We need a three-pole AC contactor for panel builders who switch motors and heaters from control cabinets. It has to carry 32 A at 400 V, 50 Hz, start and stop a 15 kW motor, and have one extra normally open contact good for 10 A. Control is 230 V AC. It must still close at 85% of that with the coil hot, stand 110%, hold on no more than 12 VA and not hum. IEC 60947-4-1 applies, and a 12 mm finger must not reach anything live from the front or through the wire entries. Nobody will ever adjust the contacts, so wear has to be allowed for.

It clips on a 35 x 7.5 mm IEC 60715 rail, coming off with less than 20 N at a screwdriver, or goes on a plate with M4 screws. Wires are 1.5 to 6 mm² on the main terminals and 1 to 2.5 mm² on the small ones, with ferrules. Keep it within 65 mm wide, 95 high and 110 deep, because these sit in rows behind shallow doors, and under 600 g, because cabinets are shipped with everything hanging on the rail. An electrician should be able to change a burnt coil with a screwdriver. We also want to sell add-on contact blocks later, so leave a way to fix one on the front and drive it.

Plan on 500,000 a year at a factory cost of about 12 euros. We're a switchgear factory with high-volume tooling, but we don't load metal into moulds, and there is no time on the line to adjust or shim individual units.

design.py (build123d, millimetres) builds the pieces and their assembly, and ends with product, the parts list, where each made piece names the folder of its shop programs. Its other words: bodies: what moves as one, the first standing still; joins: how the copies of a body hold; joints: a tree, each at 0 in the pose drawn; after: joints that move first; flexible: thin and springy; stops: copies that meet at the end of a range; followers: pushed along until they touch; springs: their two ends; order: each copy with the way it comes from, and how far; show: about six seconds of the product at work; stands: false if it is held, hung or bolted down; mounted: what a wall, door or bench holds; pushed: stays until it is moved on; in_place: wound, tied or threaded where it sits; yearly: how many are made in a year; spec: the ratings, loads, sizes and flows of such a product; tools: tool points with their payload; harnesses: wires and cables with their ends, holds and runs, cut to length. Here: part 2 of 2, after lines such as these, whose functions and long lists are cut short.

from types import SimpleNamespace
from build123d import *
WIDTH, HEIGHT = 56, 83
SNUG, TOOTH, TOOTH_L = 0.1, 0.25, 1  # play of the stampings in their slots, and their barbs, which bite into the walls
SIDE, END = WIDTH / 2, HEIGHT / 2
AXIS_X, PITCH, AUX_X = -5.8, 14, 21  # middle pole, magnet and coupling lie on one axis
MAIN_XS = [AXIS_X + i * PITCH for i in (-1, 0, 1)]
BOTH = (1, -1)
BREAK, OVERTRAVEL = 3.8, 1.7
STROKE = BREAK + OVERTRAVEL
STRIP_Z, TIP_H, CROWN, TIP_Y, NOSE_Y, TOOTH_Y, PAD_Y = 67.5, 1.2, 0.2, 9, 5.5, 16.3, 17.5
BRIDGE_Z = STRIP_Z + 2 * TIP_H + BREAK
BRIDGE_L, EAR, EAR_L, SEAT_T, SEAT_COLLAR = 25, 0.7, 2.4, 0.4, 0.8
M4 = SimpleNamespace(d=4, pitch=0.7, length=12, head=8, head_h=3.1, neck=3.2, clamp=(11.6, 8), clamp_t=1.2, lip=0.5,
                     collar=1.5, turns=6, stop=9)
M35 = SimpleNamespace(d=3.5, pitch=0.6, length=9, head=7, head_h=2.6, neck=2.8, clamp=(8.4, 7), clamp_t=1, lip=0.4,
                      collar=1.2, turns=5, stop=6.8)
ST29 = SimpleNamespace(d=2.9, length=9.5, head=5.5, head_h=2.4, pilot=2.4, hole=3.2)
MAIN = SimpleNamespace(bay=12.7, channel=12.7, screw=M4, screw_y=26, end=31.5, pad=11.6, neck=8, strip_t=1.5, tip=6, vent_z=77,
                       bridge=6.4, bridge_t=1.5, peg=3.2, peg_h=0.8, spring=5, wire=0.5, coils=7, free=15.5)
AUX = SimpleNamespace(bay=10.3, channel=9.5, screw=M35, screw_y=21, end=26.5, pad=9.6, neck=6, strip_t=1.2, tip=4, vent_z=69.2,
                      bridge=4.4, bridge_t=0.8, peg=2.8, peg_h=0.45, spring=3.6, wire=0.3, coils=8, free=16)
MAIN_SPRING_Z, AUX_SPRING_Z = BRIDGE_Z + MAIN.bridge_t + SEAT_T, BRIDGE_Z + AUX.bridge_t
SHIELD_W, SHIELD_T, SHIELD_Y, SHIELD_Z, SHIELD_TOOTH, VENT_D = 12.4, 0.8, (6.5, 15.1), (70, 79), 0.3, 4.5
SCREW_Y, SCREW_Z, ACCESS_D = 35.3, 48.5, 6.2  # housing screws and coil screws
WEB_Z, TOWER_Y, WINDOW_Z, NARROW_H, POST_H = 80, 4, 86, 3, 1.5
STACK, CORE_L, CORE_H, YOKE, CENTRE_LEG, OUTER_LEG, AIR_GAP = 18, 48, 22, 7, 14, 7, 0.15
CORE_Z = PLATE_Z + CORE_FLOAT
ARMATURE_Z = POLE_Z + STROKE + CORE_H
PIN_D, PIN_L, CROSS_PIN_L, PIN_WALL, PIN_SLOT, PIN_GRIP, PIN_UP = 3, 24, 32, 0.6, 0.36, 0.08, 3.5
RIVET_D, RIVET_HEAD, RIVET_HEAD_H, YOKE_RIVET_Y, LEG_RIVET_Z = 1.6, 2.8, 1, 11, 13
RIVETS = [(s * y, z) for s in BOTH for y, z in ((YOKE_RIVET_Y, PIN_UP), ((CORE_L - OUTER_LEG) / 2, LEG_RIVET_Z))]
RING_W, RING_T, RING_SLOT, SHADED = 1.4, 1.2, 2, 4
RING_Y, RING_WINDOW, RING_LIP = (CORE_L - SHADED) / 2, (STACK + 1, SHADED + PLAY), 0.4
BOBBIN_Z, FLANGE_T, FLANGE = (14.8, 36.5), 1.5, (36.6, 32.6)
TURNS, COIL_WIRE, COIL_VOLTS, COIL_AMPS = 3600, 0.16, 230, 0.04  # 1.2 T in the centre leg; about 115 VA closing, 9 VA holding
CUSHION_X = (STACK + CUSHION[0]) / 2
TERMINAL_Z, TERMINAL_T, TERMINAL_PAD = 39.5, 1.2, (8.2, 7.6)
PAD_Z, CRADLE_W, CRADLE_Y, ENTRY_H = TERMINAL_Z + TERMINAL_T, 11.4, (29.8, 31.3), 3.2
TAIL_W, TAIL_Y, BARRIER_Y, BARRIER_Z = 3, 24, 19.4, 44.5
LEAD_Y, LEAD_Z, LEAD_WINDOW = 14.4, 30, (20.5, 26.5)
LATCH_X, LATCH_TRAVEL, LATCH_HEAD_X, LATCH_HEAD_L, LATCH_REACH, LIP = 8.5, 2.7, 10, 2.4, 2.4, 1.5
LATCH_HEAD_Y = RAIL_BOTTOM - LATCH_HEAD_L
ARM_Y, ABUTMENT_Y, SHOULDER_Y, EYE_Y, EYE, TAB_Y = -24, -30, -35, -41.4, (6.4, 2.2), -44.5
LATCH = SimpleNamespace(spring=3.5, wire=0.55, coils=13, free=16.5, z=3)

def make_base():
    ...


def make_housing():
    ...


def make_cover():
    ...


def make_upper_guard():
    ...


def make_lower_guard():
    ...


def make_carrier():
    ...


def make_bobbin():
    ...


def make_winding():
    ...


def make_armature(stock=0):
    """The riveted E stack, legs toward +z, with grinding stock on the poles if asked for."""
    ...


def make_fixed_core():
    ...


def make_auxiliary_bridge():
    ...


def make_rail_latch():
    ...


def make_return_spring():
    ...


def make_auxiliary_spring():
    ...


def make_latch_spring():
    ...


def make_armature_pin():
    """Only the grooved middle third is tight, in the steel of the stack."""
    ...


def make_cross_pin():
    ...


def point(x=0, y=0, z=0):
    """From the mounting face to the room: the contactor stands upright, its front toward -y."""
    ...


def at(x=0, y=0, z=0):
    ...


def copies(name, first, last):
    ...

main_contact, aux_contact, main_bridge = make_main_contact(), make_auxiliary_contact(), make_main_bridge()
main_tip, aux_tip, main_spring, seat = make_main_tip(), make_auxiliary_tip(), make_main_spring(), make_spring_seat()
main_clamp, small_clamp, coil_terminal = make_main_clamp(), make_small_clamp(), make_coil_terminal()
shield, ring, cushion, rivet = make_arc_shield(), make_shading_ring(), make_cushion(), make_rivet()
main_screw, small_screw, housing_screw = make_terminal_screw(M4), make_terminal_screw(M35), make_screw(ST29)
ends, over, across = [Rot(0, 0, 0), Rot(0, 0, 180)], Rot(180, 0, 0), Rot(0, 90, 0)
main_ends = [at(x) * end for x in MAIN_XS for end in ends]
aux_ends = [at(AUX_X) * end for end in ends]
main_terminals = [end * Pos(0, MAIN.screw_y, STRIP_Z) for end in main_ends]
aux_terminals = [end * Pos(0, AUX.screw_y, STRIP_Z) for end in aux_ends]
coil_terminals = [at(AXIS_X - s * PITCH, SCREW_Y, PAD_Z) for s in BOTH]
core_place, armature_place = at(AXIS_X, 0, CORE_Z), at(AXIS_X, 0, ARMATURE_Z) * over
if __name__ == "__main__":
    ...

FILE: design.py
    assembly = Compound(children=[
        at() * make_base(),  # Base-1
        at() * make_housing(),  # Housing-1
        at() * make_cover(),  # Cover-1
        at() * make_upper_guard(),  # Upper guard-1
        at() * make_lower_guard(),  # Lower guard-1
        at() * make_carrier(),  # Carrier-1
        at() * make_rail_latch(),  # Rail latch-1
        at(0, ABUTMENT_Y, LATCH.z) * Rot(-90, 0, 0) * make_latch_spring(),  # Latch spring-1
        core_place * make_fixed_core(),  # Fixed core-1
        *[core_place * Pos(0, s * RING_Y, CORE_H - RING_SLOT) * ring for s in BOTH],  # Shading ring
        *[at(AXIS_X + s * CUSHION_X, 0, CORE_Z + PIN_UP) * cushion for s in BOTH],  # Cushion
        armature_place * make_armature(),  # Armature-1
        core_place * Pos(0, 0, PIN_UP) * across * make_cross_pin(),  # Cross pin-1
        armature_place * Pos(0, 0, PIN_UP) * across * make_armature_pin(),  # Armature pin-1
        *[place * Pos(STACK / 2, y, z) * across * rivet for place in (core_place, armature_place) for y, z in RIVETS],  # Rivet
        at(AXIS_X) * make_bobbin(),  # Bobbin-1
        at(AXIS_X, 0, BOBBIN_Z[0] + FLANGE_T) * make_winding(),  # Winding-1
        at(AXIS_X, 0, BOBBIN_Z[1]) * make_return_spring(),  # Return spring-1
        *[place * coil_terminal for place in coil_terminals],  # Coil terminal
        *[place * main_contact for place in main_terminals],  # Main contact
        *[place * aux_contact for place in aux_terminals],  # Auxiliary contact
        *[at(x, 0, BRIDGE_Z) * main_bridge for x in MAIN_XS],  # Main bridge
        at(AUX_X, 0, BRIDGE_Z) * make_auxiliary_bridge(),  # Auxiliary bridge-1
        *[end * Pos(0, TIP_Y, STRIP_Z) * main_tip for end in main_ends],  # Main tip
        *[end * Pos(0, TIP_Y, BRIDGE_Z) * over * main_tip for end in main_ends],  # Main tip
        *[end * Pos(0, TIP_Y, STRIP_Z) * aux_tip for end in aux_ends],  # Auxiliary tip
        *[end * Pos(0, TIP_Y, BRIDGE_Z) * over * aux_tip for end in aux_ends],  # Auxiliary tip
        *[at(x, 0, MAIN_SPRING_Z - SEAT_T) * seat for x in MAIN_XS],  # Spring seat
        *[at(x, 0, MAIN_SPRING_Z) * main_spring for x in MAIN_XS],  # Main spring
        at(AUX_X, 0, AUX_SPRING_Z) * make_auxiliary_spring(),  # Auxiliary spring-1
        *[end * Pos(0, 0, SHIELD_Z[0]) * shield for end in main_ends],  # Arc shield
        *[place * main_clamp for place in main_terminals],  # Main clamp
        *[place * Pos(0, 0, M4.lip + M4.clamp_t + SNUG) * main_screw for place in main_terminals],  # Main screw
        *[place * small_clamp for place in aux_terminals + coil_terminals],  # Small clamp
        *[place * Pos(0, 0, M35.lip + M35.clamp_t + SNUG) * small_screw for place in aux_terminals + coil_terminals],  # Small screw
        *[at(AXIS_X, s * SCREW_Y, SCREW_Z) * housing_screw for s in BOTH],  # Housing screw
    ])

FRONT, REAR, UP, DOWN, RIGHT, LEFT = [0, -1, 0], [0, 1, 0], [0, 0, 1], [0, 0, -1], [1, 0, 0], [-1, 0, 0]
BRIDGES = [SimpleNamespace(name=f"pole {n}", x=x, copy=f"Main bridge-{n}", tips=copies("Main tip", 2 * n + 5, 2 * n + 6),
                           lands_on=f"Main tip-{2 * n - 1}", seats=[f"Spring seat-{n}"], spring=f"Main spring-{n}", z=MAIN_SPRING_Z)
           for n, x in enumerate(MAIN_XS, 1)]
BRIDGES += [SimpleNamespace(name="auxiliary pole", x=AUX_X, copy="Auxiliary bridge-1", tips=copies("Auxiliary tip", 3, 4),
                            lands_on="Auxiliary tip-1", seats=[], spring="Auxiliary spring-1", z=AUX_SPRING_Z)]
CONTACTS = [(f"{kind} contact-{n}", f"{kind} tip-{n}", UP if n % 2 else DOWN)
            for kind, count in (("Main", 6), ("Auxiliary", 2)) for n in range(1, count + 1)]
GUARDS = [(1, 1, "Upper guard-1"), (2, -1, "Lower guard-1")]
SEATS = [("Main", 2 * i + n, M4, point(x, s * MAIN.screw_y, STRIP_Z), guard)
         for i, x in enumerate(MAIN_XS) for n, s, guard in GUARDS]
SEATS += [("Small", n, M35, point(AUX_X, s * AUX.screw_y, STRIP_Z), guard) for n, s, guard in GUARDS]
SEATS += [("Small", n, M35, point(AXIS_X - s * PITCH, SCREW_Y, PAD_Z), "Housing-1") for n, s in enumerate(BOTH, 3)]
TERMINALS = [SimpleNamespace(name=f"terminal {mark}", lift=f"clamp {mark}", screw=f"{kind} screw-{n}", clamp=f"{kind} clamp-{n}",
                             size=size, at=place, stop=stop)
             for mark, (kind, n, size, place, stop) in zip((1, 2, 3, 4, 5, 6, 13, 14, "A1", "A2"), SEATS)]


def made(name, material, finish, **more):
    return {name: {"folder": name.lower().replace(" ", "_"), "material": material, "finish": finish, **more}}


def clamp_screw(kind, screw):
    """Screw and clamp are sold as one unit."""
    unit = {"bought": f"terminal screw M{screw.d} x {screw.length} with captive self-lifting wire clamp", "material": "steel",
            "finish": "zinc steel"}
    thread = {"male": True, "d": screw.d, "pitch": screw.pitch, "from": [0, 0, -screw.clamp_t - 2 * SNUG], "to": [0, 0, -screw.length]}
    return {f"{kind} screw": {**unit, "threads": [thread]}, f"{kind} clamp": unit}


def put(names, way, travel):
    return {"put": [names] if isinstance(names, str) else names, "from": way, "travel": travel}


def group(name, first, *steps):
    return {"group": name, "steps": [{"put": [first]}, *steps]}


product = {
    "name": "Three-pole AC contactor, 32 A",
    "yearly": 500000,
    "pieces": {
        **made("Base", "PA6-GF30 V0", "#38363a plastic"),
        **made("Housing", "PA6-GF30 V0", "#7d8286 plastic"),
        **made("Cover", "PA6 V0", "#8b9193 plastic"),
        **made("Upper guard", "PA6 V0", "#8b9195 plastic"),
        **made("Lower guard", "PA6 V0", "#8b9195 plastic"),
        **made("Carrier", "PBT-GF30 V0", "#cf3f45 plastic"),
        **made("Bobbin", "PBT-GF30 V0", "#a4a6a8 plastic"),
        **made("Rail latch", "acetal (POM)", "black plastic"),
        **made("Cushion", "rubber NBR", "black rubber"),
        **made("Fixed core", "electrical steel M400-50A", "oiled steel", set=True),
        **made("Armature", "electrical steel M400-50A", "oiled steel"),
        **made("Shading ring", "copper ETP", "copper"),
        **made("Winding", "copper winding", "copper"),
        **made("Coil terminal", "brass C260", "tin"),
        **made("Main contact", "brass C260", "silver"),
        **made("Auxiliary contact", "brass C260", "silver"),
        **made("Main bridge", "copper ETP", "copper"),
        **made("Auxiliary bridge", "phosphor bronze", "bronze"),
        **made("Main tip", "silver contact AgSnO2", "silver"),
        **made("Auxiliary tip", "silver contact AgNi", "silver"),
        **made("Arc shield", "steel DC01", "zinc steel"),
        **made("Spring seat", "steel DC01", "zinc steel"),
        **made("Return spring", "spring steel", "steel"),
        **made("Main spring", "stainless steel 304", "stainless steel"),
        **made("Auxiliary spring", "stainless steel 304", "stainless steel"),
        **made("Latch spring", "stainless steel 304", "stainless steel"),
        **clamp_screw("Main", M4),
        **clamp_screw("Small", M35),
        "Housing screw": {"bought": f"TAPPING {ST29.d}x{ST29.length}"},
        "Rivet": {"bought": f"RIVET {RIVET_D}x{STACK}"},
        "Cross pin": {"bought": f"slotted spring pin ISO 8752 {PIN_D} x {CROSS_PIN_L}, heavy duty, 6.32 kN", "material": "spring steel",
                      "finish": "oiled spring steel", "grams": 1.1, "flexible": True},
        "Armature pin": {"bought": f"centre-grooved pin ISO 8742 {PIN_D} x {PIN_L}", "material": "steel", "finish": "zinc steel",
                         "grams": 1.3},
    },
    "bodies": {
        "frame": ["Base-1", "Housing-1"],
        "carrier": ["Carrier-1", "Armature-1", "Armature pin-1", *copies("Rivet", 5, 8), *[b.spring for b in BRIDGES]],
        **{b.name: [b.copy, *b.tips, *b.seats] for b in BRIDGES},
        "latch": ["Rail latch-1"],
        **{t.name: [t.screw] for t in TERMINALS},
        **{t.lift: [t.clamp] for t in TERMINALS},
    },
    "joins": [
        *[[name, "Housing-1", "snap"] for name in ("Cover-1", "Upper guard-1", "Lower guard-1")],
        # shields, strips and coil terminals hold by the barbs on their edges, not by a grip all round
        *[[name, "Housing-1", "press"] for name in copies("Arc shield", 1, 6)],
        *[[strip, "Housing-1", "press"] for strip, _, _ in CONTACTS],
        *[[name, "Bobbin-1", "press"] for name in copies("Coil terminal", 1, 2)],
        # the tips are silver brazed by resistance heating, neither soft soldered nor furnace brazed
        *[[tip, strip, "solder"] for strip, tip, _ in CONTACTS],
        *[[tip, b.copy, "solder"] for b in BRIDGES for tip in b.tips],
        *[["Fixed core-1", name, "stake"] for name in copies("Shading ring", 1, 2)],
        ["Cross pin-1", "Fixed core-1", "press"],
        ["Armature pin-1", "Armature-1", "press"],
        ["Rail latch-1", "Base-1", "snap"],
    ],
    "joints": [
        {"name": "stroke", "type": "slide", "on": "frame", "moves": "carrier", "at": point(AXIS_X, 0, BRIDGE_Z),
         "axis": REAR, "range": [0, STROKE]},
        *[{"name": b.name, "type": "slide", "on": "carrier", "moves": b.name, "at": point(b.x, 0, BRIDGE_Z),
           "axis": FRONT, "range": [0, OVERTRAVEL]} for b in BRIDGES],
        {"name": "latch", "type": "slide", "on": "frame", "moves": "latch", "at": point(0, ARM_Y, LATCH.z),
         "axis": DOWN, "range": [0, LATCH_TRAVEL]},
        *[{"name": t.name, "type": "screw", "on": "frame", "moves": t.name, "at": t.at, "axis": FRONT, "pitch": t.size.pitch,
           "range": [0, 360 * t.size.turns]} for t in TERMINALS],
        *[{"name": t.lift, "type": "slide", "on": "frame", "moves": t.lift, "at": t.at, "axis": FRONT,
           "range": [0, t.size.turns * t.size.pitch - SNUG]} for t in TERMINALS],
    ],
    "stops": [
        {"joint": "stroke", "at": 0, "between": ["Carrier-1", "Housing-1"]},
        {"joint": "stroke", "at": STROKE, "between": ["Armature-1", "Fixed core-1"]},
        *[{"joint": "latch", "at": end, "between": ["Rail latch-1", "Base-1"]} for end in (0, LATCH_TRAVEL)],
        *[{"joint": t.name, "at": 360 * t.size.turns, "between": [t.screw, t.stop]} for t in TERMINALS],
    ],
    "followers": [
        *[{"joint": b.name, "between": [b.tips[0], b.lands_on], "toward": -1} for b in BRIDGES],
        *[{"joint": t.lift, "between": [t.clamp, t.screw], "pushed": True} for t in TERMINALS],
    ],
    "springs": [
        {"copy": "Return spring-1", "from": ["frame", point(AXIS_X, 0, BOBBIN_Z[1])],
         "to": ["carrier", point(AXIS_X, 0, ARMATURE_Z - YOKE)]},
        {"copy": "Latch spring-1", "from": ["frame", point(0, ABUTMENT_Y, LATCH.z)], "to": ["latch", point(0, LATCH_HEAD_Y, LATCH.z)]},
        *[{"copy": b.spring, "from": [b.name, point(b.x, 0, b.z)], "to": ["carrier", point(b.x, 0, WINDOW_Z)]} for b in BRIDGES],
    ],
    "order": [
        # the strips are silver plated after their tips are brazed on, not before
        *[group(f"tipped {strip}", strip, put(tip, FRONT, 5)) for strip, tip, _ in CONTACTS],
        *[group(b.name, b.copy, put(b.tips, REAR, 5), *[put(seat, FRONT, 5) for seat in b.seats]) for b in BRIDGES],
        # the stacks are riveted, and the rings staked, before the poles are ground and oiled, not after
        group("magnet", "Fixed core-1", put(copies("Rivet", 1, 4), RIGHT, 25), put(copies("Shading ring", 1, 2), FRONT, 5),
              put("Cross pin-1", RIGHT, 30), put("Cushion-1", RIGHT, 10), put("Cushion-2", LEFT, 10)),
        group("coil", "Bobbin-1", put(copies("Coil terminal", 1, 2), FRONT, 20), {"put": ["Winding-1"], "in_place": "wound"},
              *[put([t.screw, t.clamp], FRONT, 15) for t in TERMINALS[-2:]]),
        group("armature", "Armature-1", put(copies("Rivet", 5, 8), RIGHT, 25)),
        group("moving set", "Carrier-1",
              *[{"put": [f"@{b.name}"], "path": [[0, -NARROW_H - 1, 0], [0, 0, 30]]} for b in BRIDGES],
              put([b.spring for b in BRIDGES], UP, 20), put("@armature", REAR, 15), put("Armature pin-1", LEFT, 35)),
        group("head", "Housing-1", put(copies("Arc shield", 1, 6), REAR, 40), put("@moving set", REAR, 55),
              *[put(f"@tipped {strip}", way, 40) for strip, _, way in CONTACTS],
              # the terminal screws are fed in at the bays' mouths, and driven from the front
              *[{"put": [t.screw, t.clamp], "path": [[0, 1 - t.size.length, 0], [0, 0, 30 * way[2]]]}
                for t, (_, _, way) in zip(TERMINALS, CONTACTS)]),
        group("sprung latch", "Rail latch-1", put("Latch spring-1", FRONT, 10)),
        {"put": ["Base-1"]},
        {"put": ["@sprung latch"], "path": [[0, 0, 28], [0, 10, 0]]},
        put("@magnet", FRONT, 45),
        put("@coil", FRONT, 40),
        put("Return spring-1", FRONT, 20),
        put("@head", FRONT, 25),
        put(copies("Housing screw", 1, 2), FRONT, 60),
        put(["Upper guard-1", "Lower guard-1"], FRONT, 25),
        put("Cover-1", FRONT, 25),
    ],
    "harnesses": [{
        "name": f"Coil lead {net}", "after": "Winding-1",
        "ends": {"coil": {"on": "Winding-1", "by": "lead", "at": point(AXIS_X - s * PITCH, LEAD_Y, LEAD_Z), "out": UP},
                 "tail": {"on": f"Coil terminal-{n}", "by": "solder", "out": REAR,
                          "at": point(AXIS_X - s * PITCH, TAIL_Y + 1, TERMINAL_Z)}},
        "runs": [["coil", 16, "tail"]],
        "wires": [[net, "coil.1", "tail.1", f"AWG28 {colour} PTFE 600 V", COIL_AMPS]],
    } for n, s, net, colour in ((1, 1, "A1", "brown"), (2, -1, "A2", "blue"))],
    "show": [
        {"move": {"stroke": STROKE}, "seconds": 1.2}, {"move": {"stroke": 0}, "seconds": 1.2},
        {"move": {"stroke": STROKE}, "seconds": 0.8}, {"move": {"stroke": 0}, "seconds": 0.8},
        {"move": {"latch": LATCH_TRAVEL}, "seconds": 1}, {"move": {"latch": 0}, "seconds": 1},
    ],
    "stands": False,
    "mounted": ["Base-1"],
    "spec": {
        "mates": [["Base-1", "DIN foot"]],
        # with the latch drawn down, the foot swings out and the contactor is lifted off the upper lip
        "swap": {"pull": FRONT, "grip": "Housing-1", "release": "latch", "live": False, "tools": True},
        # ratings of the main poles, behind the panel's fuse; the auxiliary pole takes 10 A and the coil 230 V;
        # there is no metal to earth
        "volts": 400, "amps": 32, "hz": 50, "ka": 3, "bil_kv": 6, "watts_lost": 9, "cooling": "AN", "ip": 20,
        "size": [WIDTH, 97, END - TAB_Y], "grams": 500,
    },
}
